We run ultra-high-vacuum lines whose sections must be shut off from each other for service. We need a hand-operated gate valve, DN 160 with CF flanges, to build into new and existing lines.

1. Both ports mate with CF160 flanges to ISO 3669: 20 M8 threads on 181 mm, with screws entering 13 mm. Face to face is 70 ±0.5 mm.
2. When open, the full 150 mm pipe bore is clear.
3. It works from 1e-10 mbar to 1.6 bar absolute. Leakage stays under 5e-10 mbar l/s through the body and 1e-9 across the shut gate.
4. When shut, it holds 1.6 bar absolute against vacuum from either side.
5. It opens against a difference of up to 30 mbar.
6. It bakes at 250 °C open and 200 °C shut.
7. One person works it by hand: clockwise to shut, at most 20 turns, under 100 N at the handle. It stays where it is left and shows its position, without power.
8. It stands at most 720 mm high from the bottom of the ports to the top of the handle, and weighs at most 20 kg.
9. It runs 50,000 cycles between services. Wearing seals are renewed while the valve's body stays bolted in the line.
10. No grease, paint or zinc is allowed in the vacuum.
11. We need 600 a year.
12. The maker is a vacuum fabricator. Its welders need room for a hand torch, and only one vertical lathe can swing a workpiece the size of the whole valve.

The designer's answer:

**What the needs amount to**

- Gate load: a seal on 157 mm sees π/4 × 157² × 0.16 MPa = 3.1 kN, from either side.
- Opening load: 30 mbar on the same circle is 58 N.
- Working load: I size the gate's drive for 700 N at the sliding carriage.
- Misuse: 150 N on a 73 mm crank is 11 Nm. With friction of 0.12, that is about 5.5 kN on the spindle.

**Closing without rubbing the seal**

1. *Two plates spread by balls.* A wedge gate would wipe its seal over the seat on each of 50,000 cycles. Here a gate and a counter plate cross the port with 0.9 mm free on each side. Near the end a spring stop lands on the bottom of the body and holds the plates. The carriage goes on 9 mm, and eight pairs of 6 mm balls roll up troughs and push the plates apart.
2. *Ramps.* The gate moves out 1.6 mm, so its 3.5 mm FKM seal is squeezed 0.7 mm, or 20%. The ramp is 18° for the first 1.12 mm, then about 9° and 5° as the seal stiffens. The last 3 mm are level, so pressure cannot drive the balls back.
3. *Rubber at the gate only.* A copper gate seal at the bonnet's 235 N/mm would need 116 kN on its 493 mm line. FKM suits the 200 °C limit when shut.
4. *A leaf spring pulls the plates together.* It is 0.8 mm hard 301 strip. It also holds the gate edgewise, so the gate moves straight out.

**Getting 178 mm of travel under 720 mm**

5. *A lever inside the vacuum.* A stem as long as the travel needs about 3.5 times the bellows. That adds some 210 mm, gives back about 30 mm of body, and ends above 800 mm. It also takes 59 turns at 3 mm pitch. The lever makes 178 mm from a 50.8 mm stem stroke in 17 turns. Its ratio drops from about 4 in mid-travel to below 2.7 while the seal is squeezed, where force is needed.
6. *Spindle beside the stem, 25 mm away.* A coaxial spindle adds at least the 51 mm stroke and needs a key to keep the bellows from twisting. Two parallel axes prevent the twist by themselves. The nut's round end slides, greased, in a bored way in the housing, which keeps the offset load off the dry bush in the vacuum.
7. *Tr 12 × 3, left-hand.* The lead angle is atan(3/(π × 10.5)) = 5.2°, so it holds itself at any thread friction above about 0.09.
8. *An adjustable end stop.* The level ends of the troughs allow the carriage only ±1.5 mm, which the tolerances of the whole chain could use up. The stop is therefore set on each valve. A hard pull when shut then ends in the stop and not in the lever.

**A tight body that a torch can reach**

9. *Welded from plate.* Milled from solid, the body would need a slot 22 mm wide and 405 mm deep. Instead, two 3 mm walls are welded to 6 mm strips. The strips are thinned at their edges to 2.5 mm lips, so a weld from outside goes right through and leaves no closed gap on the vacuum side.
10. *Ribs.* Without them, air pressure would bow the 180 mm wide wall inward by about 0.4 mm, which is all the side clearance that the carriage has. With ribs the longest free span on the centre line, from the flange's weld to the first rib, is 79 mm and the stress about 0.5 × 0.1 × 79²/3² = 35 MPa.
11. *A rectangular bonnet with a copper frame.* A round CF flange over the 180 mm mouth would be 253 mm across, and its blank alone weighs 9.7 kg. The frame is 4 × 1.5 mm, bitten by a knife edge from each side. Ten M8 screws at 10 kN give 100 kN/425 mm = 235 N/mm.
12. *Edge-welded bellows on the stem.* A sliding rubber seal would be a second leak path and, always squeezed, would not stand 250 °C.

**Materials and making, at 600 a year**

- Walls, strips, ribs, brackets, lever, links and carriage: laser-cut 304 or 316L. Pivots are cut small and then reamed.
- Port flanges: turned 304L rings. Knife edges and seat are finished on the welded body on the vertical lathe, so weld distortion is cut away.
- Top flange: laser-cut, with groove and holes machined on the welded body.
- Bonnet and base: milled 304. The fork is sawn from bar, then slotted and reamed.
- Gate: a faced disc with milled troughs, and the seal vulcanised on.
- Counter plate: pressed from 4 mm sheet, its ring ground afterwards.
- Pins, roller axles and guide bush: CuAl10 bronze, which runs dry in stainless steel.
- Housing: sand-cast A356 with one core, which asks for draft and for stock on the machined seats.
- Spindle: turned 42CrMo4. Its nut is CuSn12.
- Bought: balls, screws, nuts, dowels, locking rings and the grip's shoulder screw.

**Order of assembly**

1. Weld flanges, walls, strips, top flange, ribs and brackets. Finish the sealing faces, clean and leak-test.
2. Weld base and fork to the bonnet and press in the guide bush. Weld stem, cap, bellows and ring, test them as a unit, and weld the ring into the base.
3. Build the gate pack. A 4.5 mm rod in the carriage's channel lifts the leaf while the gate is hooked on.
4. Pin lever, links and carriage together.
5. Lay the copper frame, lower the insert on its dowels and tighten ten screws crosswise. Four of them are reached through holes in the base.
6. Build the drive. Gauge the stem with the gate locked, then set and lock the end stop.
7. Fit the drive, the stem screw, crank, cover and pointer. Cycle and helium-test.

**Check against the brief**

| Need | Verdict |
|---|---|
| 1 Ports, 70 mm | Met: 20 M8, threaded 14 mm deep; faces finished after welding |
| 2 Bore 150 mm | To be tested: by its sizes, the lowest piece of the open pack stands 76 mm above the axis, 1 mm clear, but the bonnet settles 0.3 mm as its gasket is bitten, and play in the linkage takes more; the chain has to be worked out, and the stroke lengthened to suit |
| 3 Leakage | To be tested; only the gate seal is rubber |
| 4 1.6 bar, either side | To be tested. The gate's plain disc sees about 55 MPa; with the same moment where troughs leave 2.8 mm, 156 MPa. 316L yields at 170 MPa, but about 130 at 200 °C: work out the trough's real moment, or thicken the gate |
| 5 Opens at 30 mbar | To be tested. The leaf pulls an estimated 80 N against 58 N plus 8 N of gate weight |
| 6 Bake | To be tested; every joint to air is metal |
| 7 Turns | Met: 17 of 20, clockwise to shut |
| 7 Handle force | To be tested: 700 N × 2.7 = 1.9 kN on the spindle, about 4.5 Nm at friction 0.15, 62 N of 100; the 700 N is assumed until the seal's squeeze is measured |
| 7 Holds, shows position | Met: greased thread and collar together hold it down to a friction of about 0.04; pointer in a marked slot |
| 8 Height, mass | Met: 653 mm of 720, 16.7 kg of 20 |
| 9 50,000 cycles | To be tested, once rollers replace the overloaded balls, as below |
| 9 Service in line | Met: the gate pack lifts out with the bonnet |
| 10 Clean vacuum | Met: all dry, bare or silver-plated stainless steel, aluminium bronze, copper and FKM |
| 11 600 a year | Not shown: each body needs the one vertical lathe for both faces; its hours have to be worked out |
| 12 Torch room | Not shown at the base's neck, 21 mm in under a foot 16 mm up: try the torch, or raise the neck |

**Trade-offs still open**

- There is no slip clutch. A full pull on a gate jammed in mid-travel brings the fork to its yield, and may bend bronze pins and roller axles. It needs a torque limiter, or stronger parts, before release.
- The plates are not hardened. The balls are expected to bed in by about 0.02 mm, and ball on ball is loaded beyond a rolling bearing's static limit; the room is too narrow for balls large enough, so rollers, which touch along a line, must take their place.
- The opening margin at 30 mbar is only about 14 N; a sticking seal can take that, so a stiffer leaf has to be worked out.

design.py (build123d, millimetres) builds the pieces and their assembly, and ends with product, the parts list, where each made piece names the folder of its shop programs. Its other words: bodies: what moves as one, the first standing still; joins: how the copies of a body hold; joints: a tree, each at 0 in the pose drawn; stops: copies that meet at the end of a range; loops: pins that close a linkage; couples: gears, screws, belts and cables; followers: pushed along until they touch; springs: their two ends; order: each copy with the way it comes from, and how far; show: about six seconds of the product at work; stands: false if it is held, hung or bolted down; mounted: what a wall, door or bench holds; yearly: how many are made in a year; spec: the ratings, loads, sizes and flows of such a product. Part 1 of 2:

FILE: design.py
"""Manual UHV gate valve, DN 160 CF: crank, spindle, bellows-sealed stem, lever and ball-locked gate."""
from math import acos, atan2, cos, degrees, hypot, radians, sin, sqrt, tan

from build123d import *


RUNNING, TIGHT, PIN_TIGHT = 0.05, 0.04, 0.03  # what a shaft, a bush or a pin is under or over its hole

# Ports: CF160 to ISO 3669
FLANGE_D, BORE, FACE_TO_FACE = 202.5, 150, 70
RECESS_D, RECESS_DEPTH, KNIFE_D, KNIFE_DEPTH, KNIFE_ANGLE = 171.4, 1.2, 166.1, 0.65, 20
BOLT_CIRCLE, BOLTS = 181, 20
BOLT_THREAD, BOLT_DRILLED = 14, 18
LEAK_W, LEAK_DEPTH, RECESS_R = 2.5, 1.2, 0.4
SPIGOT_D, WELD_BEVEL = 174, 1
AXIS = FLANGE_D / 2

# Body
BODY_W, BODY_T, BOTTOM = 192, 28, AXIS - 99
WALL_T, STRIP_T, SEAM_LIP, SEAM_W, SEAM_R = 3, 6, 2.5, 2.5, 5
ROOM_W, ROOM_T = BODY_W - 2 * STRIP_T, BODY_T - 2 * WALL_T
RIB_W, RIB_T, RIB_Z, CORNER = 20, 8, (AXIS + 166, AXIS + 240), 1.5
BRACKET_X, EYE_D = 75, 10
MOUTH, RIM_T, RIM_W = AXIS + 312, 11.5, BODY_T + 2 * RIB_W
BRACKET_H = MOUTH - RIB_Z[1] - RIB_T
SIDE_STRIP, BOTTOM_STRIP = (MOUTH - BOTTOM, STRIP_T), (ROOM_W, 1)  # length, and what stays unrelieved at each end
LAND_L, LAND_B, LAND_R, LAND_W, LAND_H, LAND_SUNK = 185, 31, 4, 0.2, 0.5, 0.4
GASKET_W, GASKET_T, GASKET_PLAY, LEAD_IN = 4, 1.5, 0.1, 1

# Bonnet and base
BONNET_L, BONNET_W, BONNET_T, BONNET_Z = 200, 70, 12, MOUTH + RIM_T + GASKET_T - 2 * LAND_SUNK
BONNET_SCREWS = [(x, y) for y in (-22.5, 22.5) for x in (-87, -42, 12, 60, 87)]
HEAD_D, HEAD_DEPTH, SCREW_HOLE = 14, 8.7, 8.4
DOWELS, DOWEL_D, DOWEL_DEPTH, DOWEL_SUNK = [(-15, -22.5), (36, 22.5)], 5, 6, 7.5
STEM_X, PAD_L, PAD_W, PAD_H = 25, 89, 34, 5
BASE_Z, NECK_W, NECK_H, BASE_H = BONNET_Z + BONNET_T + PAD_H, 28, 16, 27
FOOT_L, FOOT_W, FOOT_D, FOOT_T, FOOT_Z = 83, 70, 92, 9, BASE_Z + BASE_H
FOOT_SCREWS = [(x, y) for x in (-26.5, 26.5) for y in (-26.5, 26.5)]
FOOT_DOWELS, BASE_SPIGOT_D, BASE_SPIGOT_L = [(-36, 12), (36, -12)], 24, BONNET_T + PAD_H
KEY_D, KEY_HOLES = 7.3, [(x - STEM_X, y) for x, y in BONNET_SCREWS if abs(x - STEM_X) < FOOT_L / 2]
SNIFF_D, SNIFF_Z = 3, 21.5
SNIFF_Y, WELL_D, WELL_DEPTH = -24, 4.2, 7.5

# Housing, from its foot on the stem's axis
BARREL_R, BARREL_H, BARREL_EDGE, FLUTE_R, DRAFT = 33, 142, 5, 6.5, 1.5
SPINDLE_X, BOSS_R, BOSS_H = 25, 14.5, 147
COVER_X, COVER_Z, COVER_W, COVER_H, COVER_T = -33.5, 89, 49, 90, 2
COVER_SCREWS = [(u, v) for u in (-20, 20) for v in (-40, 40)]
COVER_DRILLED, COVER_TAPPED = 10, 7.5
SLOT_W, SLOT_L, SLOT_Z = 6, 59, 101
TICK_X, TICK_L = 10, 10
FOOT_RIDGE, SEAT_D, SEAT_H = 11, 40, 4  # draft and stock on the foot
SEATS = [(x, y) for x in (-37, 37) for y in (-37, 37)]  # milled seats under the foot screws
ROOM_R, ROOM_H, CHANNEL_R, BLOCK_Z = 27.5, 136.5, 9.3, 115
WAY_D, WAY_H, WAY_LIP_X, WAY_LIP_Z = 23, 113, 19.5, 38
WINDOW_W, WINDOW_H, WINDOW_Z = 39, 83, 90

# Gate pack, from the middle of its plates
RAISED, TRAVEL = 26, 169
OVERRUN, GATE_SPREAD, COUNTER_SPREAD, TROUGH_DEPTH = 9, 1.6, 0.9, 1.9
RAMP = [(OVERRUN, 0), (5.5, 0.7), (3.5, 0.9), (1.5, 1), (-1.5, 1)]  # height of the carriage over its locked place, share of the spread
BALL_D, BALL_CIRCLE, BALL_DROP = 6, 114, 2
BALLS = [(BALL_CIRCLE / 2 * cos(radians(a + 22.5)), BALL_CIRCLE / 2 * sin(radians(a + 22.5)) - BALL_DROP) for a in range(0, 360, 45)]
PLATE_Y = BALL_D - TROUGH_DEPTH
GATE_D, GATE_T, GROOVE_DEPTH = 166, 4.7, 2.2
SEAL_D, SEAL_W, SEAL_H, SEAL_FOOT, BEAD_W = 157, 6, 3.5, 1, 2.5
STUD_D, STUD_H, STUD_NECK, STUD_STEP, STEP_H, STUD_GROOVE, STUD_HEAD, STUD_SEAT = 10, 7.7, 5, 7, 0.5, 3, 1.5, 1
SKIRT_H = 91
COUNTER_D, COUNTER_T, SKIRT_SLOPE = 172, 4, 73
RING_W, RING_H, RING_SLOPE, RING_STOCK = 3, 2, 30, 0.3
POCKET_X, POCKET, POCKET_DEPTH, POCKET_SLOPE, POCKET_LIP = 30, 20, 4.8, 55, 2.4
LEAF_L, LEAF_W, LEAF_END, LEAF_T, LEAF_FLAT, LEAF_R = 70, 56, 12.6, 0.8, 19, 4
LEAF_SPAN, LEAF_TAPER, LEAF_ROOT_R, LEAF_PRELOAD, SILL = 58, (9, 17), 6, 7.5, 9
KEYHOLE_X, KEYHOLE_D = 9, 13
LEAF_Y = PLATE_Y - STUD_H + STUD_HEAD + LEAF_T
LEAF_RISE = LEAF_Y + PLATE_Y + COUNTER_T - POCKET_DEPTH
LEAF_ANGLE = degrees(atan2(LEAF_RISE, LEAF_SPAN / 2 - LEAF_FLAT))
STOP_T, STOP_SCREWS, STOP_TIP = 1.5, [(-55, -68.5), (55, -68.5)], AXIS - BOTTOM - STRIP_T
PILOT = (0, -87)
ROD_X, ROD_W, ROD_DEPTH, MARK_D, MARK_DEPTH, GATE_MARK, CARRIAGE_MARK = 8, 5, 4.5, 3, 0.3, (0, 70), (0, 76)
CARRIAGE_W, CARRIAGE_H, CARRIAGE_T, CARRIAGE_BORE, LUG_X, LUG_Z = 178, 122, 8, 94, -24, 93
RAIL_W, ROLLER_D, ROLLER_W, ROLLER_Z, GUIDE_PLAY, WALL_PLAY = 16, 15, 5, (-78, 66), 0.25, 0.4
ROLLER_BORE, SHANK_D, SHANK_GROOVE, BUTTON_D, BUTTON_T = 6, 5, 4, 9, 1.3
ROLLERS = [(s * ((ROOM_W - ROLLER_D) / 2 - GUIDE_PLAY), z) for s in (-1, 1) for z in ROLLER_Z]

# Lever and stem
PIVOT, LEVER_L, KNEE_L, KNEE_ANGLE, LEVER_R = (56, AXIS + 264), 132, 40, 25, 8
LINK_L, STEM_LINK_L, LINK_W, LINK_T, SIDE_PLAY = 60, 22, 14, 3, 0.5
PIN_D, PIN_L, RING_GROOVE, RING_T = 6, 19, 5, 0.7
LINK_Y = CARRIAGE_T / 2 + SIDE_PLAY
FORK_L, FORK_W, FORK_SLOT, FORK_SUNK, FORK_PLAY = 25, 2 * (LINK_Y + LINK_T), 25, 1.5, 0.1
FORK_H = BONNET_Z + FORK_SUNK - PIVOT[1]
RING_Y, AXLE_RING_Y = FORK_W / 2 + 0.1, CARRIAGE_T / 2 + 0.3
STEM_D, SHOULDER_D, SHOULDER_L, FLAT_H, STEM_NOSE, CROSS_D = 16, 21, 1.5, 8, 4, 4
BUSH_D, BUSH_L, BUSH_RIM_D, BUSH_RIM, VENT_W, VENT_DEPTH = 19, 24, 20.5, 2, 3, 0.6
BUSH_Z = BUSH_L + 1 - BASE_SPIGOT_L
BELLOWS_D, BELLOWS_BORE, CAP_T, LIP_T, LIP_ROOT = 33, 19, 3, 0.3, 30
END_RING_D, END_RING_T, END_RING_NECK, END_RING_LEDGE = 36, 1.5, 2, 0.5

# Drive
THREAD_D, PITCH, THREAD_DEPTH = 12, 3, 1.75  # Tr 12 x 3 to ISO 2904
NUT_BLOCK, NUT_WAIST_R, NUT_LOW, NUT_H, CROSS_HOLE = WAY_D - 2 * RUNNING, 9, 20, 39, (6.1, 25.5)
JOURNAL_L, SOCKET_DEPTH, SPINDLE_RELIEF = 10.5, 8.5, (8.4, 5)
TAIL_D, TAIL_L, TAIL_RELIEF = 8, 12, (6.2, 2.5)
END_STOP_D, END_STOP_H, END_STOP_HEX, END_STOP_SET = 15, 20, (12, 6), 1.5
SHAFT_D, COLLAR_D, COLLAR_H, COLLAR_PIN, THRUST_D, THRUST_H = 10, 17.5, 10, 6, 18, 2
LINER_D, LINER_L, LINER_RIM = 15, 8.5, 1.5
GLAND_THREAD, GLAND_L, GLAND_RELIEF, GLAND_NOSE = 20, 9, (18.4, 2), 3.5
SET_SCREW_Z = BOSS_H - GLAND_L - GLAND_NOSE / 2
HUB_D, GLAND_H, SPANNER_D, HUB_T, CHEEK_X, ARM_SCREW_Y = 24, 4, 2, 2.5, 8.5, -4.5
ARM_R, ARM_W, ARM_T = 73, 6, 8
GRIP_D, GRIP_H, GRIP_EDGE = 14, 22, 1.5
AXLE_D, AXLE_L, AXLE_HEAD, AXLE_THREAD, ARM_PLAY = 6, 16, 10, 6, 0.3
POINTER_D, KNOB_D, KNOB_H = 5, 7, 2.5
POINTER_THREAD, POINTER_RELIEF, KNOB_SLOT, END_PLAY = 6, (2.3, 1.3), 1, 0.2
COLLAR_Z = BOSS_H - GLAND_L - GLAND_NOSE - THRUST_H - COLLAR_H
LINER_Z = COLLAR_Z - END_PLAY - LINER_RIM
POINTER_L = -COVER_X + COVER_T + 0.5 - NUT_BLOCK / 2


def linkage(lift):
    """The lever's droop, its knee and tip, and the height of the stem's pin, with the carriage so far above its locked place."""
    dx, dz = PIVOT[0] - LUG_X, PIVOT[1] - (AXIS + LUG_Z + lift)
    reach = hypot(dx, dz)
    droop = atan2(dz, dx) - acos((LEVER_L**2 + reach**2 - LINK_L**2) / (2 * LEVER_L * reach))
    knee, tip = [(PIVOT[0] - r * cos(a), PIVOT[1] - r * sin(a)) for r, a in ((KNEE_L, droop - radians(KNEE_ANGLE)), (LEVER_L, droop))]
    return degrees(droop), knee, tip, knee[1] + sqrt(STEM_LINK_L**2 - (knee[0] - STEM_X) ** 2)


DROOP, KNEE, TIP, STEM_Z = linkage(RAISED + OVERRUN)
STEM_SHUT = linkage(0)[3]
STROKE = round(linkage(TRAVEL + OVERRUN)[3] - STEM_SHUT, 1)
PLATES_Z, CARRIAGE_Z = AXIS + RAISED, AXIS + RAISED + OVERRUN
LEVER_HOLES = [(0, 0), (-KNEE_L * cos(radians(KNEE_ANGLE)), KNEE_L * sin(radians(KNEE_ANGLE))), (-LEVER_L, 0)]
NUT_SHUT = LINER_Z - LINER_L - NUT_LOW - STROKE
NUT_SEAT, SPINDLE_L = round(FOOT_Z + NUT_SHUT - STEM_SHUT, 1), round(COLLAR_Z - NUT_SHUT - END_STOP_SET, 1)
SHOULDER_Z = NUT_SEAT - SHOULDER_L
NUT_Z, CROSS_Z, POINTER_Z = STEM_Z + NUT_SEAT, NUT_LOW / 2, round(SLOT_Z - NUT_SHUT - STROKE / 2, 1)
TICKS = [(TICK_X, SLOT_Z - COVER_Z + s * STROKE / 2) for s in (-1, 1)]
BELLOWS_Z, CAP_Z = FOOT_Z + END_RING_NECK + LIP_T, STEM_Z + SHOULDER_Z - CAP_T
BELLOWS_L = CAP_Z - BELLOWS_Z
HUB_Z = BOSS_H + GLAND_H + 2 * END_PLAY
SHAFT_L, SHAFT_PIN = HUB_Z - COLLAR_Z - 2, HUB_Z - COLLAR_Z - COLLAR_PIN
UP, DOWN = (Align.CENTER, Align.CENTER, Align.MIN), (Align.CENTER, Align.CENTER, Align.MAX)


def turned(*profile):
    """A solid of revolution about Z from (radius, z) corners."""
    with BuildPart(mode=Mode.PRIVATE) as piece:
        with BuildSketch(Plane.XZ):
            Polygon(*profile, align=None)
        revolve(axis=Axis.Z)
    return piece.part


def relief(root, width):
    """The room of a thread's relief groove, down from z = 0."""
    return turned((root / 2, 0), (root / 2, -width), (root, -width), (root, 0))


def blind_hole(d, depth, wide=0, wide_depth=0):
    """A drilled hole with its point, down from z = 0; its mouth may be tapped or reamed wider."""
    mouth = [(d / 2, -wide_depth), (wide / 2, -wide_depth), (wide / 2, 0)] if wide else [(d / 2, 0)]
    return turned((0, 0), (0, -depth - d / 2 * tan(radians(20))), (d / 2, -depth), *mouth)


def ramp(spread):
    """The ball's way as (y, depth): 18 degrees at most while the plate is free, ever gentler as the seal is squeezed, then level."""
    return [(y, TROUGH_DEPTH - share * spread) for y, share in RAMP]


def trough(radius, spread):
    """What a sphere sweeps along the ball's way in a plate: from the deep seat, up the ramp, on to the level lock."""
    way = [Vector(0, y, depth - BALL_D / 2) for y, depth in ramp(spread)]
    with BuildPart(mode=Mode.PRIVATE) as hollow:
        with Locations(way[0], way[-1]):
            Sphere(radius, rotation=(0, 0, -90))
        for start, end in zip(way, way[1:]):
            overlap = 0 if end is way[-1] else 1
            with BuildSketch(Plane(start, x_dir=end - start, z_dir=(1, 0, 0))):
                SlotCenterPoint((((end - start).length + overlap) / 2, 0), (0, 0), 2 * radius)
                split(bisect_by=Plane.XZ, keep=Keep.BOTTOM)
            revolve(axis=Axis(start, end - start))
        split(bisect_by=Plane.XY)
    return hollow.part


def make_wall():
    with BuildPart() as wall:
        with BuildSketch():
            with Locations((0, (BOTTOM + MOUTH) / 2 - AXIS)):
                Rectangle(BODY_W, MOUTH - BOTTOM)
            Circle(SPIGOT_D / 2, mode=Mode.SUBTRACT)
        extrude(amount=WALL_T)
    return wall.part


def strip(length, solid_end):
    """Both edges are relieved on the vacuum side to a lip, which is welded right through from outside: no lap is left, and the root lies open."""
    with BuildPart() as bar:
        Box(length, ROOM_T, STRIP_T, align=UP)
        with BuildSketch(Plane.XZ.offset(ROOM_T / 2 - SEAM_W), Plane.XZ.offset(-ROOM_T / 2)), Locations((0, SEAM_LIP + SEAM_R)):
            SlotOverall(length - 2 * solid_end, 2 * SEAM_R)
        extrude(amount=SEAM_W, mode=Mode.SUBTRACT)
    return bar.part


def make_side_strip():
    return strip(*SIDE_STRIP)


def make_bottom_strip():
    return strip(*BOTTOM_STRIP)


def knife_edge():
    """The gasket's recess from the front face inward, as (radius, z)."""
    root = KNIFE_DEPTH + (RECESS_D - KNIFE_D) / 2 * tan(radians(KNIFE_ANGLE))
    return [(RECESS_D / 2, 0), (RECESS_D / 2, -root), (KNIFE_D / 2, -KNIFE_DEPTH), (KNIFE_D / 2 - 0.2, -RECESS_DEPTH), (BORE / 2, -RECESS_DEPTH)]


def make_port_flange():
    back, seat, spigot = (BODY_T - FACE_TO_FACE) / 2, (ROOM_T - FACE_TO_FACE) / 2, SPIGOT_D / 2 - 0.1
    with BuildPart() as flange:
        add(turned(*knife_edge(), (BORE / 2, seat), (spigot - WELD_BEVEL, seat), (spigot, seat + WELD_BEVEL),
                   (spigot, back), (FLANGE_D / 2, back), (FLANGE_D / 2, 0)))
        chamfer(flange.edges().filter_by(GeomType.CIRCLE).group_by(SortBy.RADIUS)[-1], 0.5)
        fillet(flange.edges().filter_by(GeomType.CIRCLE).filter_by_position(Axis.Z, -2, -RECESS_DEPTH - 0.1), RECESS_R)
        with PolarLocations(BOLT_CIRCLE / 2, BOLTS, 180 / BOLTS):
            add(blind_hole(6.8, BOLT_DRILLED, 8, BOLT_THREAD), mode=Mode.SUBTRACT)
        with PolarLocations((FLANGE_D + RECESS_D) / 4, 2, 90):  # leak-test grooves
            Box((FLANGE_D - RECESS_D) / 2 + 1, LEAK_W, LEAK_DEPTH, align=DOWN, mode=Mode.SUBTRACT)
    return flange.part


def make_rib():
    with BuildPart() as rib:
        with BuildSketch() as plan:
            Rectangle(BODY_W, RIB_W, align=(Align.CENTER, Align.MIN))
            chamfer(plan.vertices().group_by(Axis.Y)[-1], CORNER)
        extrude(amount=RIB_T)
    return rib.part


def make_bracket():
    with BuildPart() as bracket:
        Box(BRACKET_H, RIB_W - CORNER, RIB_T, align=UP)
        Hole(EYE_D / 2)
    return bracket.part


def land_edge(out):
    """The line of the bonnet's seal, or a line so far outside it."""
    with BuildSketch(mode=Mode.PRIVATE) as plan:
        RectangleRounded(LAND_L + 2 * out, LAND_B + 2 * out, LAND_R + out)
    return plan.sketch


def gasket_groove():
    """The bonnet gasket's groove, down from z = 0, with a knife edge sunk in it. Each of the two bites 0.15 and the faces stay apart,
    so all the screws' load is on the seal; drawn before they bite"""
    floor = LAND_SUNK + LAND_H
    with BuildPart(mode=Mode.PRIVATE) as groove:
        extrude(land_edge(GASKET_W / 2 + GASKET_PLAY), amount=-floor)
        for side, mode in ((1, Mode.SUBTRACT), (-1, Mode.ADD)):
            loft([Pos(0, 0, -floor) * land_edge(side * (LAND_W / 2 + LAND_H)), Pos(0, 0, -LAND_SUNK) * land_edge(side * LAND_W / 2)], ruled=True, mode=mode)
        extrude(land_edge(-GASKET_W / 2 - GASKET_PLAY), amount=-floor, mode=Mode.SUBTRACT)
    return groove.part


def dowel_seat():
    return blind_hole(DOWEL_D - 0.2, DOWEL_SUNK + 1.2, DOWEL_D - PIN_TIGHT, DOWEL_SUNK + 0.5)


def make_top_flange():
    floor = RIM_T - LAND_SUNK - LAND_H
    with BuildPart() as flange:
        Box(BODY_W, RIM_W, RIM_T, align=UP)
        chamfer(flange.edges().filter_by(Axis.Z), CORNER)
        add(Pos(0, 0, RIM_T) * gasket_groove(), mode=Mode.SUBTRACT)
        extrude(Pos(0, 0, floor) * land_edge(-GASKET_W / 2), amount=RIM_T, mode=Mode.SUBTRACT)
        Box(ROOM_W, ROOM_T, RIM_T, align=UP, mode=Mode.SUBTRACT)
        chamfer(flange.edges(Select.LAST).group_by(Axis.Z)[-1], LEAD_IN)  # leads the gate pack in
        with Locations(*BONNET_SCREWS):
            Hole(8 / 2)
        with Locations((0, 0, RIM_T)), Locations(*DOWELS):
            add(dowel_seat(), mode=Mode.SUBTRACT)
    return flange.part


def make_bonnet_gasket():
    with BuildPart() as gasket:
        with BuildSketch():
            add(land_edge(GASKET_W / 2))
            add(land_edge(-GASKET_W / 2), mode=Mode.SUBTRACT)
        extrude(amount=GASKET_T)
    return gasket.part


def pad_plan():
    with BuildSketch(mode=Mode.PRIVATE) as plan, Locations((STEM_X, 0)):
        RectangleRounded(PAD_L, PAD_W, 4)
    return plan.sketch


def make_bonnet():
    with BuildPart() as bonnet:
        Box(BONNET_L, BONNET_W, BONNET_T, align=UP)
        chamfer(bonnet.edges().filter_by(Axis.Z), CORNER)
        with BuildSketch(Plane.XY.offset(BONNET_T)):
            add(pad_plan())
        extrude(amount=PAD_H)
        with Locations((STEM_X, 0)):
            Hole(BASE_SPIGOT_D / 2)
        add(gasket_groove(), rotation=(180, 0, 0), mode=Mode.SUBTRACT)
        with BuildSketch(), Locations((PIVOT[0], 0)):  # locates the fork; the corners stay unwelded and vent the joint
            Rectangle(FORK_L + FORK_PLAY, FORK_W + FORK_PLAY)
            with GridLocations(FORK_L, FORK_W, 2, 2):
                Circle(CORNER)
        extrude(amount=FORK_SUNK, mode=Mode.SUBTRACT)
        with Locations((0, 0, BONNET_T - HEAD_DEPTH)), Locations(*BONNET_SCREWS):
            Hole(SCREW_HOLE / 2)
            Cylinder(HEAD_D / 2, HEAD_DEPTH + PAD_H, align=UP, mode=Mode.SUBTRACT)
        with Locations(*DOWELS):
            add(blind_hole(DOWEL_D + 0.1, DOWEL_DEPTH), rotation=(180, 0, 0), mode=Mode.SUBTRACT)
    return bonnet.part


def foot_plan():
    with BuildSketch(mode=Mode.PRIVATE) as plan:
        Rectangle(FOOT_L, FOOT_W)
        Circle(FOOT_D / 2, mode=Mode.INTERSECT)
    return plan.sketch


def make_base():
    """Its spigot passes through the bonnet and is welded on the vacuum side; stitches round the neck carry the drive."""
    with BuildPart() as base:
        Cylinder((BASE_SPIGOT_D - RUNNING) / 2, BASE_SPIGOT_L, align=DOWN)
        chamfer(base.edges().sort_by(Axis.Z)[0], WELD_BEVEL)
        Box(FOOT_L, NECK_W, NECK_H, align=UP)
        with BuildSketch(Plane.XY.offset(NECK_H)):
            add(foot_plan())
        extrude(amount=BASE_H - NECK_H)
        with Locations((0, 0, BASE_H)):
            CounterBoreHole(BUSH_D / 2, (BUSH_RIM_D + 0.5) / 2, BASE_H - BUSH_Z)
            CounterBoreHole(END_RING_D / 2 - END_RING_LEDGE, END_RING_D / 2, END_RING_T, END_RING_T + 1)  # seat of the bellows ring
            with Locations(*FOOT_DOWELS):
                add(dowel_seat(), mode=Mode.SUBTRACT)
        with Locations(*KEY_HOLES):  # a long hexagon bit reaches the bonnet screws below
            Hole(KEY_D / 2)
        with Locations(*FOOT_SCREWS):
            Hole(5 / 2)
        with Locations(Location((0, -FOOT_W / 2, SNIFF_Z), (90, 0, 0))):  # lets test helium reach the bellows
            add(blind_hole(SNIFF_D, FOOT_W / 2 + SNIFF_Y), mode=Mode.SUBTRACT)
        with Locations((0, SNIFF_Y, BASE_H)):
            add(blind_hole(WELL_D, WELL_DEPTH), mode=Mode.SUBTRACT)
    return base.part


def make_fork():
    with BuildPart() as fork:
        with Locations((0, 0, -LEVER_R)):
            Box(FORK_L, FORK_W, FORK_H + LEVER_R, align=UP)
        with BuildSketch(Plane.YZ):
            SlotCenterToCenter(2 * FORK_SLOT, 2 * LINK_Y, rotation=90)
        extrude(amount=FORK_L, both=True, mode=Mode.SUBTRACT)
        with Locations(Plane.XZ):
            Hole(PIN_D / 2)
    return fork.part


def make_lever():
    """Deepest at the knee, where it is bent most."""
    with BuildPart() as lever:
        with BuildSketch():
            Polygon(*LEVER_HOLES, align=None)
            offset(amount=LEVER_R)
            with Locations(*LEVER_HOLES):
                Circle(PIN_D / 2, mode=Mode.SUBTRACT)
        extrude(amount=CARRIAGE_T)
    return lever.part


def link(length):
    with BuildPart() as bar:
        with BuildSketch():
            SlotCenterPoint((length / 2, 0), (length, 0), LINK_W)
            with Locations((0, 0), (length, 0)):
                Circle(PIN_D / 2, mode=Mode.SUBTRACT)
        extrude(amount=LINK_T)
    return bar.part


def make_stem_link():
    return link(STEM_LINK_L)


def make_carriage_link():
    return link(LINK_L)


def make_pin():
    with BuildPart() as pin:
        Cylinder((PIN_D - RUNNING) / 2, PIN_L)
        chamfer(pin.edges().filter_by(GeomType.CIRCLE), 0.3)
        with BuildSketch(Plane.XZ), Locations(*[(RING_GROOVE / 2 + 0.5, s * (RING_Y + RING_T / 2)) for s in (-1, 1)]):
            Rectangle(1, RING_T + 0.05)  # grooves to DIN 6799
        revolve(axis=Axis.Z, mode=Mode.SUBTRACT)
    return pin.part


def make_carriage():
    """The lug stands off centre, so that the links stay steep enough all the way."""
    with BuildPart() as carriage:
        with BuildSketch() as plan:
            Rectangle(CARRIAGE_W, CARRIAGE_H)
            peak = LUG_Z + LEVER_R * sqrt(2) - CARRIAGE_H / 2
            with Locations((LUG_X, CARRIAGE_H / 2)):
                Polygon((-peak, 0), (peak, 0), (0, peak), align=None)
            fillet(plan.vertices().sort_by(Axis.Y)[-1], LEVER_R)
            with Locations((0, sum(ROLLER_Z) / 2)), GridLocations(CARRIAGE_W - RAIL_W, 0, 2, 1):
                SlotCenterToCenter(ROLLER_Z[1] - ROLLER_Z[0], RAIL_W, rotation=90)
            Circle(CARRIAGE_BORE / 2, mode=Mode.SUBTRACT)
        extrude(amount=CARRIAGE_T)
        with Locations(*BALLS):
            Hole((BALL_D + 0.1) / 2)
        with Locations(*ROLLERS):
            Hole(SHANK_D / 2)
        with Locations((LUG_X, LUG_Z)):
            Hole(PIN_D / 2)
        with Locations(CARRIAGE_MARK):  # match mark
            Hole(MARK_D / 2)
        with Locations((ROD_X, LUG_Z / 2, CARRIAGE_T)):  # channel for the 4.5 spacer rod that lifts the leaf while the gate is hooked on
            Box(ROD_W, LUG_Z, ROD_DEPTH, align=DOWN, mode=Mode.SUBTRACT)
    return carriage.part


def make_roller_axle():
    """Its roller runs on a side strip; its ends slide between the walls, outside the seal's track."""
    half = ROOM_T / 2 - WALL_PLAY
    with BuildPart() as axle:
        Cylinder((SHANK_D + PIN_TIGHT) / 2, 2 * half)
        with Locations((0, 0, -half)):
            Cylinder((ROLLER_BORE - RUNNING) / 2, half - CARRIAGE_T / 2, align=UP)
            Cylinder(BUTTON_D / 2, BUTTON_T, align=UP)
        rims = axle.edges().filter_by(GeomType.CIRCLE).sort_by(Axis.Z)
        chamfer([rims[0], rims[-1]], 0.8)
        with Locations((0, 0, AXLE_RING_Y + RING_T + 0.025)):  # groove to DIN 6799
            add(relief(SHANK_GROOVE, RING_T + 0.05), mode=Mode.SUBTRACT)
    return axle.part


def make_gate():
    """Ball troughs and the stud's seat on the inner face, the seal's groove on the outer."""
    with BuildPart() as gate:
        Cylinder(GATE_D / 2, GATE_T, align=UP)
        with BuildSketch(Plane.XY.offset(GATE_T)):
            Circle((SEAL_D + SEAL_W) / 2)
            Circle((SEAL_D - SEAL_W) / 2, mode=Mode.SUBTRACT)
        extrude(amount=-GROOVE_DEPTH, mode=Mode.SUBTRACT)
        Cylinder(STUD_D / 2, STUD_SEAT, align=UP, mode=Mode.SUBTRACT)
        with Locations(*BALLS):
            add(trough(BALL_D / 2, GATE_SPREAD), mode=Mode.SUBTRACT)
        with Locations((*GATE_MARK, GATE_T)):  # match mark
            Hole(MARK_D / 2, MARK_DEPTH)
    return gate.part


def make_gate_seal():
    with BuildPart() as seal:
        with BuildSketch(Plane.XZ), Locations((SEAL_D / 2, 0)):
            Rectangle(SEAL_W, SEAL_FOOT, align=(Align.CENTER, Align.MIN))
            Rectangle(BEAD_W, SEAL_H - BEAD_W / 2, align=(Align.CENTER, Align.MIN))
            with Locations((0, SEAL_H - BEAD_W / 2)):
                Circle(BEAD_W / 2)
        revolve(axis=Axis.Z)
    return seal.part


def make_gate_stud():
    with BuildPart() as stud:
        with Locations((0, 0, -STUD_SEAT)):
            Cylinder(STUD_D / 2 - 0.05, STUD_SEAT + STUD_H - STUD_HEAD - STUD_GROOVE, align=UP)
        Cylinder(STUD_NECK / 2, STUD_H, align=UP)
        with Locations((0, 0, STUD_H)):
            Cylinder(STUD_D / 2 - 0.05, STUD_HEAD, align=DOWN)
            Cylinder(STUD_STEP / 2, STUD_HEAD + STEP_H, align=DOWN)  # the leaf drops over this step, and can't slide back along its keyhole
    return stud.part


def counter_form(depth, size=200):
    """All that lies on the carriage's side of a face of the counter plate: its inner face at depth 0, its outer at COUNTER_T."""
    top = RING_W - 2 * (COUNTER_T - depth) * tan(radians(RING_SLOPE / 2))
    mouth = POCKET + 2 * (COUNTER_T - depth) * tan(radians(POCKET_SLOPE / 2))
    high = RING_H + RING_STOCK
    with BuildPart(mode=Mode.PRIVATE) as form:
        with Locations((0, 0, depth)):
            Box(size, size, 20 + depth, align=DOWN)
        with BuildSketch(Plane.XZ), Locations((SEAL_D / 2, depth)):  # ring that bears opposite the seal
            Trapezoid(top + 2 * high / tan(radians(RING_SLOPE)), high, RING_SLOPE, align=(Align.CENTER, Align.MIN))
        revolve(axis=Axis.Z)
        with Locations(*BALLS):
            add(trough(BALL_D / 2 + depth, COUNTER_SPREAD))
        with BuildSketch(Plane.XY.offset(depth)), GridLocations(2 * POCKET_X, 0, 2, 1):
            RectangleRounded(mouth, mouth, POCKET_DEPTH + 0.5 + (mouth - POCKET) / 2)
        extrude(amount=-POCKET_DEPTH, taper=90 - POCKET_SLOPE, mode=Mode.SUBTRACT)
    return form.part


def counter_plan():
    with BuildSketch(mode=Mode.PRIVATE) as plan:
        Trapezoid(COUNTER_D - 1, SKIRT_H, SKIRT_SLOPE, rotation=180, align=(Align.CENTER, Align.MIN))
        fillet(plan.vertices().group_by(Axis.Y)[0], 15)
        Circle(COUNTER_D / 2)
    return plan.sketch


def pocket_windows():
    """The openings through which the leaf spring's ends slide down into the pockets, until its shoulders stand on their square sills."""
    near, low, high, far = POCKET_X - POCKET / 2 - POCKET_LIP, LEAF_END / 2 + 0.2, POCKET / 2 + POCKET_LIP, LEAF_L / 2 + CORNER
    window = [(near, -SILL), (LEAF_SPAN / 2, -SILL), (LEAF_SPAN / 2, low), (far, low), (far, high), (near, high)]
    return [[(side * x, y) for x, y in window[::side]] for side in (1, -1)]


def make_counter_plate():
    with BuildPart() as plate:
        with BuildSketch() as plan:
            add(counter_plan())
            for window in pocket_windows():
                Polygon(*window, align=None, mode=Mode.SUBTRACT)
                fillet(plan.vertices(Select.LAST), CORNER)
        extrude(amount=COUNTER_T + RING_H, both=True)  # the ring is ground to this height
        add(counter_form(COUNTER_T), mode=Mode.INTERSECT)
        add(counter_form(0), mode=Mode.SUBTRACT)
        with Locations(*STOP_SCREWS, PILOT):
            Hole(3.2 / 2)
    return plate.part


def leaf_plan(stretch=1):
    """The leaf spring's outline; flat, each arm is stretch times as long beyond its bend."""
    arm = [(LEAF_TAPER[1], SILL - RUNNING), (LEAF_SPAN / 2 - CORNER, SILL - RUNNING), (LEAF_SPAN / 2 - SIDE_PLAY, LEAF_END / 2), (LEAF_L / 2, LEAF_END / 2)]
    half = [(LEAF_TAPER[0], LEAF_W / 2), *[(max(x, LEAF_FLAT + (x - LEAF_FLAT) * stretch), y) for x, y in arm]]
    half = [(x, -y) for x, y in half] + half[::-1]
    with BuildSketch(mode=Mode.PRIVATE) as plan:
        Polygon(*half, *[(-x, -y) for x, y in half], align=None)
        fillet(plan.vertices().sort_by_distance((0, 0, 0))[:4], LEAF_ROOT_R)
        Circle(STUD_STEP / 2 + 0.1, mode=Mode.SUBTRACT)
        Rectangle(2 * KEYHOLE_X, STUD_NECK + 0.3, mode=Mode.SUBTRACT)  # the keyhole lies along the leaf, where it notches it least
        with GridLocations(2 * KEYHOLE_X, 0, 2, 1):
            Circle(KEYHOLE_D / 2, mode=Mode.SUBTRACT)
    return plan.sketch


def make_leaf_spring():
    """It arches clear of the counter plate from pocket to pocket, and its keyhole pulls the gate's stud with 60 N, 185 when locked.
    It is also the flexure on which the gate hangs: edgewise it holds the stud against the ramps' thrust, so nothing rubs as the gate moves out."""
    half = [(LEAF_FLAT, 0), (LEAF_L / 2, (LEAF_L / 2 - LEAF_FLAT) * tan(radians(LEAF_ANGLE)))]
    line = [(-x, z) for x, z in half[::-1]] + half
    with BuildPart() as leaf:
        with BuildSketch(Plane.XZ) as side:
            Polygon(*line, *[(x, z + LEAF_T) for x, z in line[::-1]], align=None)
            fillet(side.vertices().filter_by_position(Axis.X, -LEAF_FLAT, LEAF_FLAT), LEAF_R)
        extrude(amount=LEAF_W, both=True)
        extrude(leaf_plan(), amount=5, both=True, mode=Mode.INTERSECT)
    return leaf.part


def make_spring_stop():
    """Its tip lands on the bottom strip, and holds the plates while the carriage goes on."""
    x, y = STOP_SCREWS[1]
    half = [(4, -STOP_TIP), (4, 1 - SKIRT_H), (x + 5, y - 7), (x + 5, y + 5)]
    with BuildPart() as stop:
        with BuildSketch() as plan:
            Polygon(*half, *[(-u, v) for u, v in half[::-1]], align=None)
            fillet(plan.vertices(), 1)
            with Locations(*STOP_SCREWS):
                Circle(3.2 / 2, mode=Mode.SUBTRACT)
        extrude(amount=STOP_T)
    return stop.part


def make_stem():
    """The nut pushes on top of its shoulder; the bellows cap is welded below it and carries none of that load."""
    slide, top = STEM_D / 2 - RUNNING, (STEM_D - RUNNING) / 2  # pressing the bush in takes nearly half of the sliding play
    with BuildPart() as stem:
        add(turned((0, -LINK_W / 2), (slide, -LINK_W / 2), (slide, SHOULDER_Z), (SHOULDER_D / 2, SHOULDER_Z),
                   (SHOULDER_D / 2, NUT_SEAT), (top, NUT_SEAT), (top, NUT_SEAT + NUT_LOW), (0, NUT_SEAT + NUT_LOW)))
        chamfer(stem.edges().sort_by(Axis.Z)[-1], 0.5)
        chamfer(stem.edges().sort_by(Axis.Z)[0], STEM_NOSE)  # clears the lever
        with GridLocations(0, CARRIAGE_T + STEM_D, 1, 2):  # flats for the links
            Box(STEM_D, STEM_D, 2 * FLAT_H, mode=Mode.SUBTRACT)
        with Locations(Plane.XZ):
            Hole(PIN_D / 2)
        with Locations(Plane.YZ), Locations((0, NUT_SEAT + CROSS_Z)):
            Hole(6 / 2)
    return stem.part


def make_guide_bush():
    """The stem's lower guide; the upper one is the nut, in air."""
    with BuildPart() as bush:
        Cylinder((BUSH_D + TIGHT) / 2, BUSH_L, align=DOWN)
        chamfer(bush.edges().sort_by(Axis.Z)[0], 0.5)
        Cylinder(BUSH_RIM_D / 2, BUSH_RIM, align=UP)
        Hole(STEM_D / 2)
        Box(STEM_D / 2 + VENT_DEPTH, VENT_W, 3 * BUSH_L, align=(Align.MIN, Align.CENTER, Align.CENTER), mode=Mode.SUBTRACT)  # vents the bellows
    return bush.part


def ring(outside, inside, height):
    with BuildPart() as piece:
        Cylinder(outside / 2, height, align=UP)
        Hole(inside / 2)
    return piece.part


def make_roller():
    return ring(ROLLER_D, ROLLER_BORE, ROLLER_W)


def make_thrust_washer():
    """A greased plain bearing: it takes the 5.5 kN of a full pull on the crank."""
    return ring(THRUST_D, SHAFT_D + 0.2, THRUST_H)


def make_end_stop():
    """The nut lands on it when the gate is locked. It is set along the spindle's M8 tail, and locked by a screw that jams on the tail's end."""
    across, high = END_STOP_HEX
    with BuildPart() as stop:
        with BuildSketch():
            RegularPolygon(across / 2, 6, major_radius=False)
        extrude(amount=high)
        with Locations((0, 0, high)):
            Cylinder(END_STOP_D / 2, END_STOP_H - high, align=UP)
        Hole(TAIL_D / 2)
    return stop.part


def make_bellows():
    return ring(BELLOWS_D, BELLOWS_BORE, BELLOWS_L)


def make_bellows_cap():
    """The bellows' last ring is edge-welded to its thin lip."""
    with BuildPart() as cap:
        Cylinder(BELLOWS_D / 2, LIP_T, align=UP)
        Cylinder(LIP_ROOT / 2, CAP_T, align=UP)
        Hole(STEM_D / 2)
    return cap.part


def make_bellows_ring():
    """A lip for the bellows, and a foot that is butt-welded flush into the base; that one seam is cut to renew bellows or bush."""
    with BuildPart() as end:
        Cylinder(END_RING_D / 2 - RUNNING, END_RING_T, align=DOWN)
        Cylinder(LIP_ROOT / 2, END_RING_NECK, align=UP)
        with Locations((0, 0, END_RING_NECK)):
            Cylinder(BELLOWS_D / 2, LIP_T, align=UP)
        Hole(BELLOWS_BORE / 2)
    return end.part


def roofed(low, high):
    """A slab between two heights whose faces fall away from the parting plane, y = 0."""
    drop = FOOT_W * tan(radians(DRAFT))
    with BuildPart(mode=Mode.PRIVATE) as slab:
        with BuildSketch(Plane.YZ):
            Polygon((0, low), (FOOT_W, low + drop), (FOOT_W, high - drop), (0, high), (-FOOT_W, high - drop), (-FOOT_W, low + drop), align=None)
        extrude(amount=FOOT_D, both=True)
    return slab.part


def housing_outside():
    corner = Vector(COVER_X, COVER_W / 2)
    blend = (corner.normalized() * BARREL_R).rotate(Axis.Z, 3 - degrees(acos(BARREL_R / corner.length)))
    low, high = COVER_Z - COVER_H / 2 - 0.5, COVER_Z + COVER_H / 2 + 0.5
    with BuildPart(mode=Mode.PRIVATE) as body:
        with BuildSketch(Plane.XZ) as side:
            Polygon((0, 0), (BARREL_R, 0), (BARREL_R, BARREL_H - 1), (0, BARREL_H + 1), align=None)
            fillet(side.vertices().group_by(Axis.X)[-1].sort_by(Axis.Y)[-1], BARREL_EDGE)
        revolve(axis=Axis.Z)
        with Locations((SPINDLE_X, 0)):  # spindle channel, which ends in the bearing boss
            Cylinder(BOSS_R, BOSS_H, align=UP)
        fillet(body.edges(Select.NEW).filter_by_position(Axis.Z, 1, BOSS_H - 1).filter_by_position(Axis.X, 0, BARREL_R), 3)
        add(extrude(foot_plan(), amount=2 * FOOT_T, mode=Mode.PRIVATE) & roofed(-FOOT_T, FOOT_RIDGE))
        fillet(body.edges(Select.NEW).filter_by_position(Axis.Z, FOOT_T, FOOT_RIDGE), 1.5)
        with Locations(*FOOT_SCREWS):  # flutes over the foot screws
            add(turned((0, FOOT_RIDGE - 0.5), (FLUTE_R, FOOT_RIDGE), (FLUTE_R, low + 2), (0, low + 12)), mode=Mode.SUBTRACT)
        with BuildSketch():  # indicator box
            Polygon((corner.X, -corner.Y), (blend.X, -blend.Y), (blend.X, blend.Y), (corner.X, corner.Y), align=None)
        add(extrude(amount=BOSS_H, mode=Mode.PRIVATE) & roofed(low, high))
    return body.part


def housing_room(beyond=1):
    """The cored room with its window, running out past foot and cover face."""
    with BuildPart(mode=Mode.PRIVATE) as room:
        with Locations((0, 0, -beyond)):
            Cylinder(ROOM_R, ROOM_H + beyond, align=UP)
        fillet(room.edges().sort_by(Axis.Z)[-1], 3)
        with Locations((WAY_LIP_X + ROOM_R, 0, WAY_LIP_Z)):  # lips, which carry the nut's way round more than half a circle
            Box(2 * ROOM_R, 2 * ROOM_R, ROOM_H, align=UP, mode=Mode.SUBTRACT)
        with Locations((SPINDLE_X, 0, BLOCK_Z)):
            Cylinder(BOSS_R - 1, BOSS_H, align=UP, mode=Mode.SUBTRACT)
            Cylinder(CHANNEL_R, BLOCK_Z + beyond, align=DOWN)
        with BuildSketch(Plane.YZ), Locations((0, WINDOW_Z)):
            SlotOverall(WINDOW_H, WINDOW_W, rotation=90)
        extrude(amount=COVER_X - beyond)
    return room.part


def make_housing():
    with BuildPart() as housing:
        add(housing_outside())
        add(housing_room(), mode=Mode.SUBTRACT)
        with Locations((SPINDLE_X, 0, BOSS_H)):
            CounterBoreHole(LINER_D / 2, (GLAND_THREAD - 1) / 2, BOSS_H - LINER_Z, BOSS_H - BLOCK_Z + 1)
            Hole(GLAND_THREAD / 2, GLAND_L + 2)
        with Locations((SPINDLE_X, 0)):  # the nut's way
            Cylinder(WAY_D / 2, WAY_H, align=UP, mode=Mode.SUBTRACT)
        with Locations(*FOOT_DOWELS):
            add(blind_hole(DOWEL_D - 0.2, DOWEL_DEPTH, DOWEL_D + PIN_TIGHT, DOWEL_DEPTH - 0.7), rotation=(180, 0, 0), mode=Mode.SUBTRACT)
        with Locations((0, 0, FOOT_T)), Locations(*SEATS):
            Cylinder(SEAT_D / 2, 3, align=UP, mode=Mode.SUBTRACT)
        with Locations(*FOOT_SCREWS):
            Cylinder(5.5 / 2, FOOT_T, align=UP, mode=Mode.SUBTRACT)
        with Locations(COVER), Locations(*COVER_SCREWS):
            add(blind_hole(3.3, COVER_DRILLED, 4, COVER_TAPPED), mode=Mode.SUBTRACT)
        with Locations(Plane.YZ.offset(SPINDLE_X)), Locations((0, SET_SCREW_Z)):
            Cylinder(3 / 2, BOSS_R + 1, align=UP, mode=Mode.SUBTRACT)
    return housing.part


def make_nut():
    """Its round end slides, greased, in the housing's way, which takes the moment of the spindle beside the stem."""
    half = NUT_BLOCK / 2
    waist = [(SPINDLE_X / 2, side * sqrt((half + NUT_WAIST_R) ** 2 - (SPINDLE_X / 2) ** 2)) for side in (-1, 1)]
    with BuildPart() as nut:
        with BuildSketch():
            Polygon((0, 0), waist[0], (SPINDLE_X, 0), waist[1], align=None)
            with Locations(*waist):
                Circle(NUT_WAIST_R, mode=Mode.SUBTRACT)
            with Locations((0, 0), (SPINDLE_X, 0)):
                Circle(half)
        extrude(amount=NUT_LOW)
        with Locations((-half / 2, 0)):  # post for the pointer
            Box(half, NUT_BLOCK, NUT_H, align=UP)
        add(blind_hole(STEM_D - 0.5, NUT_LOW + 3, STEM_D, NUT_LOW + 2), rotation=(180, 0, 0), mode=Mode.SUBTRACT)
        with Locations((SPINDLE_X, 0)):
            Hole(THREAD_D / 2)  # Tr 12 x 3, left hand, root 12.5
        with Locations((-half, 0, CROSS_Z)):  # the stem screw bears on both sides of the stem
            add(blind_hole(*CROSS_HOLE), rotation=(0, -90, 0), mode=Mode.SUBTRACT)
        with Locations(Plane.YZ), Locations((0, POINTER_Z)):
            Hole(3 / 2)
    return nut.part


def make_spindle():
    """Tr 12 x 3 left hand, so that clockwise shuts; the lead of 5 degrees locks itself."""
    with BuildPart() as spindle:
        add(turned((0, -SPINDLE_L), (THREAD_D / 2, -SPINDLE_L), (THREAD_D / 2, 0), (COLLAR_D / 2, 0), (COLLAR_D / 2, COLLAR_H), (0, COLLAR_H)))
        chamfer(spindle.edges().sort_by(Axis.Z)[0], 0.5)
        Cylinder(TAIL_D / 2, SPINDLE_L + TAIL_L, align=DOWN)  # M8 for the end stop
        chamfer(spindle.edges().sort_by(Axis.Z)[0], 0.8)
        with Locations((0, 0, -SPINDLE_L)):
            add(relief(*TAIL_RELIEF), mode=Mode.SUBTRACT)
        with Locations((0, 0, -JOURNAL_L)):
            add(relief(*SPINDLE_RELIEF), mode=Mode.SUBTRACT)
        with Locations((0, 0, COLLAR_H)):
            Hole(SHAFT_D / 2, SOCKET_DEPTH)
        with Locations(Plane.YZ), Locations((0, COLLAR_PIN)):
            Hole(CROSS_D / 2)
    return spindle.part


def make_spindle_bush():
    with BuildPart() as bush:
        Cylinder((LINER_D + TIGHT) / 2, LINER_L, align=DOWN)
        chamfer(bush.edges().sort_by(Axis.Z)[0], 0.3)
        Cylinder(COLLAR_D / 2, LINER_RIM, align=UP)
        Hole((THREAD_D + 0.1) / 2)
    return bush.part


def make_bearing_nut():
    with BuildPart() as nut:
        Cylinder(HUB_D / 2, GLAND_H, align=UP)
        Cylinder(GLAND_THREAD / 2, GLAND_L, align=DOWN)  # M20 x 1
        chamfer(nut.edges().sort_by(Axis.Z)[0], 0.7)
        add(relief(*GLAND_RELIEF), mode=Mode.SUBTRACT)
        Cylinder(THRUST_D / 2, GLAND_L + GLAND_NOSE, align=DOWN)  # plain nose for the set screw
        Hole(SHAFT_D / 2)
        with Locations((0, 0, GLAND_H / 2)), PolarLocations(HUB_D / 2, 2):  # for a pin spanner
            add(blind_hole(SPANNER_D, 3), rotation=(0, 90, 0), mode=Mode.SUBTRACT)
    return nut.part


def make_hub():
    with BuildPart() as hub:
        Cylinder(HUB_D / 2, HUB_T, align=UP)
        Cylinder((SHAFT_D - RUNNING) / 2, SHAFT_L, align=DOWN)
        chamfer(hub.edges().sort_by(Axis.Z)[0], 0.5)
        with BuildSketch(Plane.XY.offset(HUB_T)):  # cheeks
            Rectangle(2 * CHEEK_X, HUB_D, align=(Align.CENTER, Align.MAX))
            Circle(HUB_D / 2, mode=Mode.INTERSECT)
            with Locations((ARM_PLAY / 2, 0)):  # the screw draws the arm against the left one
                Rectangle(ARM_W + ARM_PLAY, 2 * HUB_D, mode=Mode.SUBTRACT)
        extrude(amount=ARM_T)
        with Locations(Plane.YZ), Locations((0, -SHAFT_PIN)):
            Hole((CROSS_D - PIN_TIGHT) / 2)
        with Locations(Plane.YZ), Locations((ARM_SCREW_Y, HUB_T + ARM_T / 2)):
            Hole(4.5 / 2)
    return hub.part


def make_crank_arm():
    with BuildPart() as arm:
        with BuildSketch() as plan:
            with Locations((0, -HUB_D / 2)):
                Rectangle(ARM_W, ARM_R + HUB_D / 2, align=(Align.CENTER, Align.MIN))
            with Locations((0, ARM_R)):
                Circle(GRIP_D / 2)
            fillet(plan.vertices().group_by(Axis.Y)[1], 5)
        extrude(amount=ARM_T)
        with Locations((0, ARM_R)):
            Hole(5 / 2)
        with Locations(Plane.YZ), Locations((ARM_SCREW_Y, ARM_T / 2)):
            Hole(4 / 2)
    return arm.part


def make_grip():
    with BuildPart() as grip:
        Cylinder(GRIP_D / 2, GRIP_H, align=UP)
        fillet(grip.edges().filter_by(GeomType.CIRCLE), GRIP_EDGE)
        with Locations((0, 0, GRIP_H)):
            CounterBoreHole((AXLE_D + 0.1) / 2, (AXLE_HEAD + 0.5) / 2, GRIP_H - AXLE_L + 0.3)
    return grip.part


def make_cover():
    with BuildPart() as cover:
        with BuildSketch():
            RectangleRounded(COVER_W, COVER_H, 3)
            with Locations((0, SLOT_Z - COVER_Z)):
                SlotOverall(SLOT_L, SLOT_W, rotation=90, mode=Mode.SUBTRACT)
            with Locations(*COVER_SCREWS):
                Circle(4.5 / 2, mode=Mode.SUBTRACT)
        extrude(amount=COVER_T)
        with Locations((0, 0, COVER_T)), Locations(*TICKS):  # the marks for shut and open
            Box(TICK_L, 0.3, 0.3, align=DOWN, mode=Mode.SUBTRACT)
    return cover.part


def make_pointer():
    with BuildPart() as pointer:
        Cylinder(3 / 2, POINTER_THREAD, align=DOWN)
        chamfer(pointer.edges().sort_by(Axis.Z)[0], 0.3)
        add(relief(*POINTER_RELIEF), mode=Mode.SUBTRACT)
        Cylinder(POINTER_D / 2, POINTER_L, align=UP)
        with Locations((0, 0, POINTER_L)):
            Cylinder(KNOB_D / 2, KNOB_H, align=UP)
        with Locations((0, 0, POINTER_L + KNOB_H)):  # for a screwdriver
            Box(KNOB_SLOT, KNOB_D + 1, KNOB_SLOT, align=DOWN, mode=Mode.SUBTRACT)
    return pointer.part


def make_screw(d, length, head_d, head_h, key, button=False):
    """A hexagon socket screw: ISO 4762, or ISO 7380 with a button head."""
    with BuildPart() as screw:
        Cylinder(head_d / 2, head_h, align=UP)
        fillet(screw.edges().sort_by(Axis.Z)[-1], (0.85 if button else 0.08) * head_h)
        Cylinder(d / 2, length, align=DOWN)
        with BuildSketch(Plane.XY.offset(head_h)):
            RegularPolygon(key / 2, 6, major_radius=False)
        extrude(amount=-0.55 * head_h, mode=Mode.SUBTRACT)
    return screw.part


def make_grip_axle():
    """A shoulder screw; tightened on its shoulder, it leaves the grip free."""
    with BuildPart() as axle:
        add(make_screw(AXLE_D, AXLE_L, AXLE_HEAD, 5, 3))
        Cylinder(5 / 2, AXLE_L + AXLE_THREAD, align=DOWN)
    return axle.part


def make_dowel(d, length):
    with BuildPart() as dowel:
        Cylinder(d / 2, length, align=UP)
        chamfer(dowel.edges().filter_by(GeomType.CIRCLE), d / 10)
    return dowel.part


def make_locking_ring(outside, groove, mouth):
    with BuildPart() as clip:
        add(ring(outside, groove, RING_T))
        Box(outside, mouth, RING_T, align=(Align.MIN, Align.CENTER, Align.MIN), mode=Mode.SUBTRACT)
    return clip.part


def make_stop_nut():
    with BuildPart() as nut:
        with BuildSketch():
            RegularPolygon(5.5 / 2, 6, major_radius=False)
        extrude(amount=2.4)
        Hole(3 / 2)
    return nut.part


def make_set_screw(d, length):
    with BuildPart() as screw:
        Cylinder(d / 2, length, align=DOWN)
        with BuildSketch():
            RegularPolygon(d / 4, 6, major_radius=False)
        extrude(amount=-0.4 * length, mode=Mode.SUBTRACT)
    return screw.part


def upright(x, y, z, angle=0):
    """Stands a flat piece in the body's plane, its own z toward the front."""
    return Location((x, y, z), (90, 0, angle))


def facing_back(x, y, z):
    return Location((x, y, z), (-90, 0, 180))


def heading(start, end):
    return degrees(atan2(end[1] - start[1], end[0] - start[0]))


def on_spindle(z, y=0):
    return (STEM_X + SPINDLE_X, y, FOOT_Z + z)

COVER = Plane((COVER_X, 0, COVER_Z), x_dir=(0, -1, 0), z_dir=(-1, 0, 0)).location
FOOT = Location((STEM_X, 0, FOOT_Z))
SIDES = [Rot(0, 0, 0), Rot(0, 0, 180)]
LUG = (LUG_X, CARRIAGE_Z + LUG_Z)
PINS = [PIVOT, KNEE, TIP, (STEM_X, STEM_Z), LUG]
ARM_Z = HUB_Z + HUB_T
GRIP_Z = ARM_Z + ARM_T

if __name__ == "__main__":
    wall, side_strip, port_flange, rib, bracket = make_wall(), make_side_strip(), make_port_flange(), make_rib(), make_bracket()
    stem_link, carriage_link, pin, locking_ring = make_stem_link(), make_carriage_link(), make_pin(), make_locking_ring(11, RING_GROOVE, 4.1)
    roller, roller_axle, axle_ring = make_roller(), make_roller_axle(), make_locking_ring(9, SHANK_GROOVE, 3.3)
    bonnet_screw, foot_screw = make_screw(8, 12, 13, 8, 6), make_screw(5, 16, 9.5, 2.75, 3, True)
    cover_screw, stop_screw = make_screw(4, 8, 7.6, 2.2, 2.5, True), make_screw(3, 10, 5.7, 1.65, 2, True)
    stop_nut, ball, dowel = make_stop_nut(), Sphere(BALL_D / 2), make_dowel(DOWEL_D, 12)
    assembly = Compound(children=[
        *[side * upright(0, -ROOM_T / 2, AXIS) * wall for side in SIDES],  # Wall
        *[side * Location((BODY_W / 2, 0, (BOTTOM + MOUTH) / 2), (0, -90, 0)) * side_strip for side in SIDES],  # Side strip
        Location((0, 0, BOTTOM)) * make_bottom_strip(),  # Bottom strip-1
        *[side * upright(0, -FACE_TO_FACE / 2, AXIS) * port_flange for side in SIDES],  # Port flange
        *[side * Location((0, -BODY_T / 2, z), (0, 0, 180)) * rib for side in SIDES for z in RIB_Z],  # Rib
        *[side * Location((x - RIB_T / 2, (CORNER - BODY_T - RIB_W) / 2, MOUTH - BRACKET_H / 2), (0, 90, 0)) * bracket for side in SIDES for x in (-BRACKET_X, BRACKET_X)],  # Bracket
        Location((0, 0, MOUTH)) * make_top_flange(),  # Top flange-1
        *[Location((x, y, MOUTH + RIM_T - DOWEL_SUNK)) * dowel for x, y in DOWELS],  # Dowel
        Location((0, 0, MOUTH + RIM_T - LAND_SUNK)) * make_bonnet_gasket(),  # Bonnet gasket-1
        Location((0, 0, BONNET_Z)) * make_bonnet(),  # Bonnet-1
        *[Location((x, y, BONNET_Z + BONNET_T - HEAD_DEPTH)) * bonnet_screw for x, y in BONNET_SCREWS],  # Bonnet screw
        Location((STEM_X, 0, BASE_Z)) * make_base(),  # Base-1
        Location((PIVOT[0], 0, PIVOT[1])) * make_fork(),  # Fork-1
        Location((STEM_X, 0, BASE_Z + BUSH_Z), (0, 0, 90)) * make_guide_bush(),  # Guide bush-1
        FOOT * make_bellows_ring(),  # Bellows ring-1
        Location((STEM_X, 0, BELLOWS_Z)) * make_bellows(),  # Bellows-1
        Location((STEM_X, 0, CAP_Z)) * make_bellows_cap(),  # Bellows cap-1
        Location((STEM_X, 0, STEM_Z)) * make_stem(),  # Stem-1
        upright(PIVOT[0], CARRIAGE_T / 2, PIVOT[1], DROOP) * make_lever(),  # Lever-1
        *[upright(KNEE[0], y, KNEE[1], heading(KNEE, PINS[3])) * stem_link for y in (-LINK_Y, LINK_Y + LINK_T)],  # Stem link
        *[upright(TIP[0], y, TIP[1], heading(TIP, LUG)) * carriage_link for y in (-LINK_Y, LINK_Y + LINK_T)],  # Carriage link
        *[upright(x, 0, z) * pin for x, z in PINS],  # Pin
        *[upright(x, y, z, -90) * locking_ring for x, z in PINS for y in (-RING_Y, RING_Y + RING_T)],  # Locking ring
        upright(0, CARRIAGE_T / 2, CARRIAGE_Z) * make_carriage(),  # Carriage-1
        *[upright(x, -CARRIAGE_T / 2 - 0.1, CARRIAGE_Z + z) * roller for x, z in ROLLERS],  # Roller
        *[facing_back(x, 0, CARRIAGE_Z + z) * roller_axle for x, z in ROLLERS],  # Roller axle
        *[upright(x, AXLE_RING_Y + RING_T, CARRIAGE_Z + z, -90) * axle_ring for x, z in ROLLERS],  # Axle ring
        *[Location((x, s * BALL_D / 2, CARRIAGE_Z + z)) * ball for s in (-1, 1) for x, z in BALLS],  # Ball
        facing_back(0, PLATE_Y, PLATES_Z) * make_gate(),  # Gate-1
        facing_back(0, PLATE_Y + GATE_T - GROOVE_DEPTH, PLATES_Z) * make_gate_seal(),  # Gate seal-1
        upright(0, PLATE_Y, PLATES_Z) * make_gate_stud(),  # Gate stud-1
        upright(0, -PLATE_Y, PLATES_Z) * make_counter_plate(),  # Counter plate-1
        upright(0, LEAF_Y, PLATES_Z) * make_leaf_spring(),  # Leaf spring-1
        upright(0, STOP_T - PLATE_Y, PLATES_Z) * make_spring_stop(),  # Spring stop-1
        *[facing_back(x, STOP_T - PLATE_Y, PLATES_Z + z) * stop_nut for x, z in STOP_SCREWS],  # Stop nut
        *[upright(x, -PLATE_Y - COUNTER_T, PLATES_Z + z) * stop_screw for x, z in STOP_SCREWS],  # Stop screw
        Location((STEM_X, 0, NUT_Z)) * make_nut(),  # Nut-1
        Location((STEM_X - NUT_BLOCK / 2, 0, NUT_Z + CROSS_Z), (0, -90, 0)) * make_screw(6, 25, 10, 6, 5),  # Stem screw-1
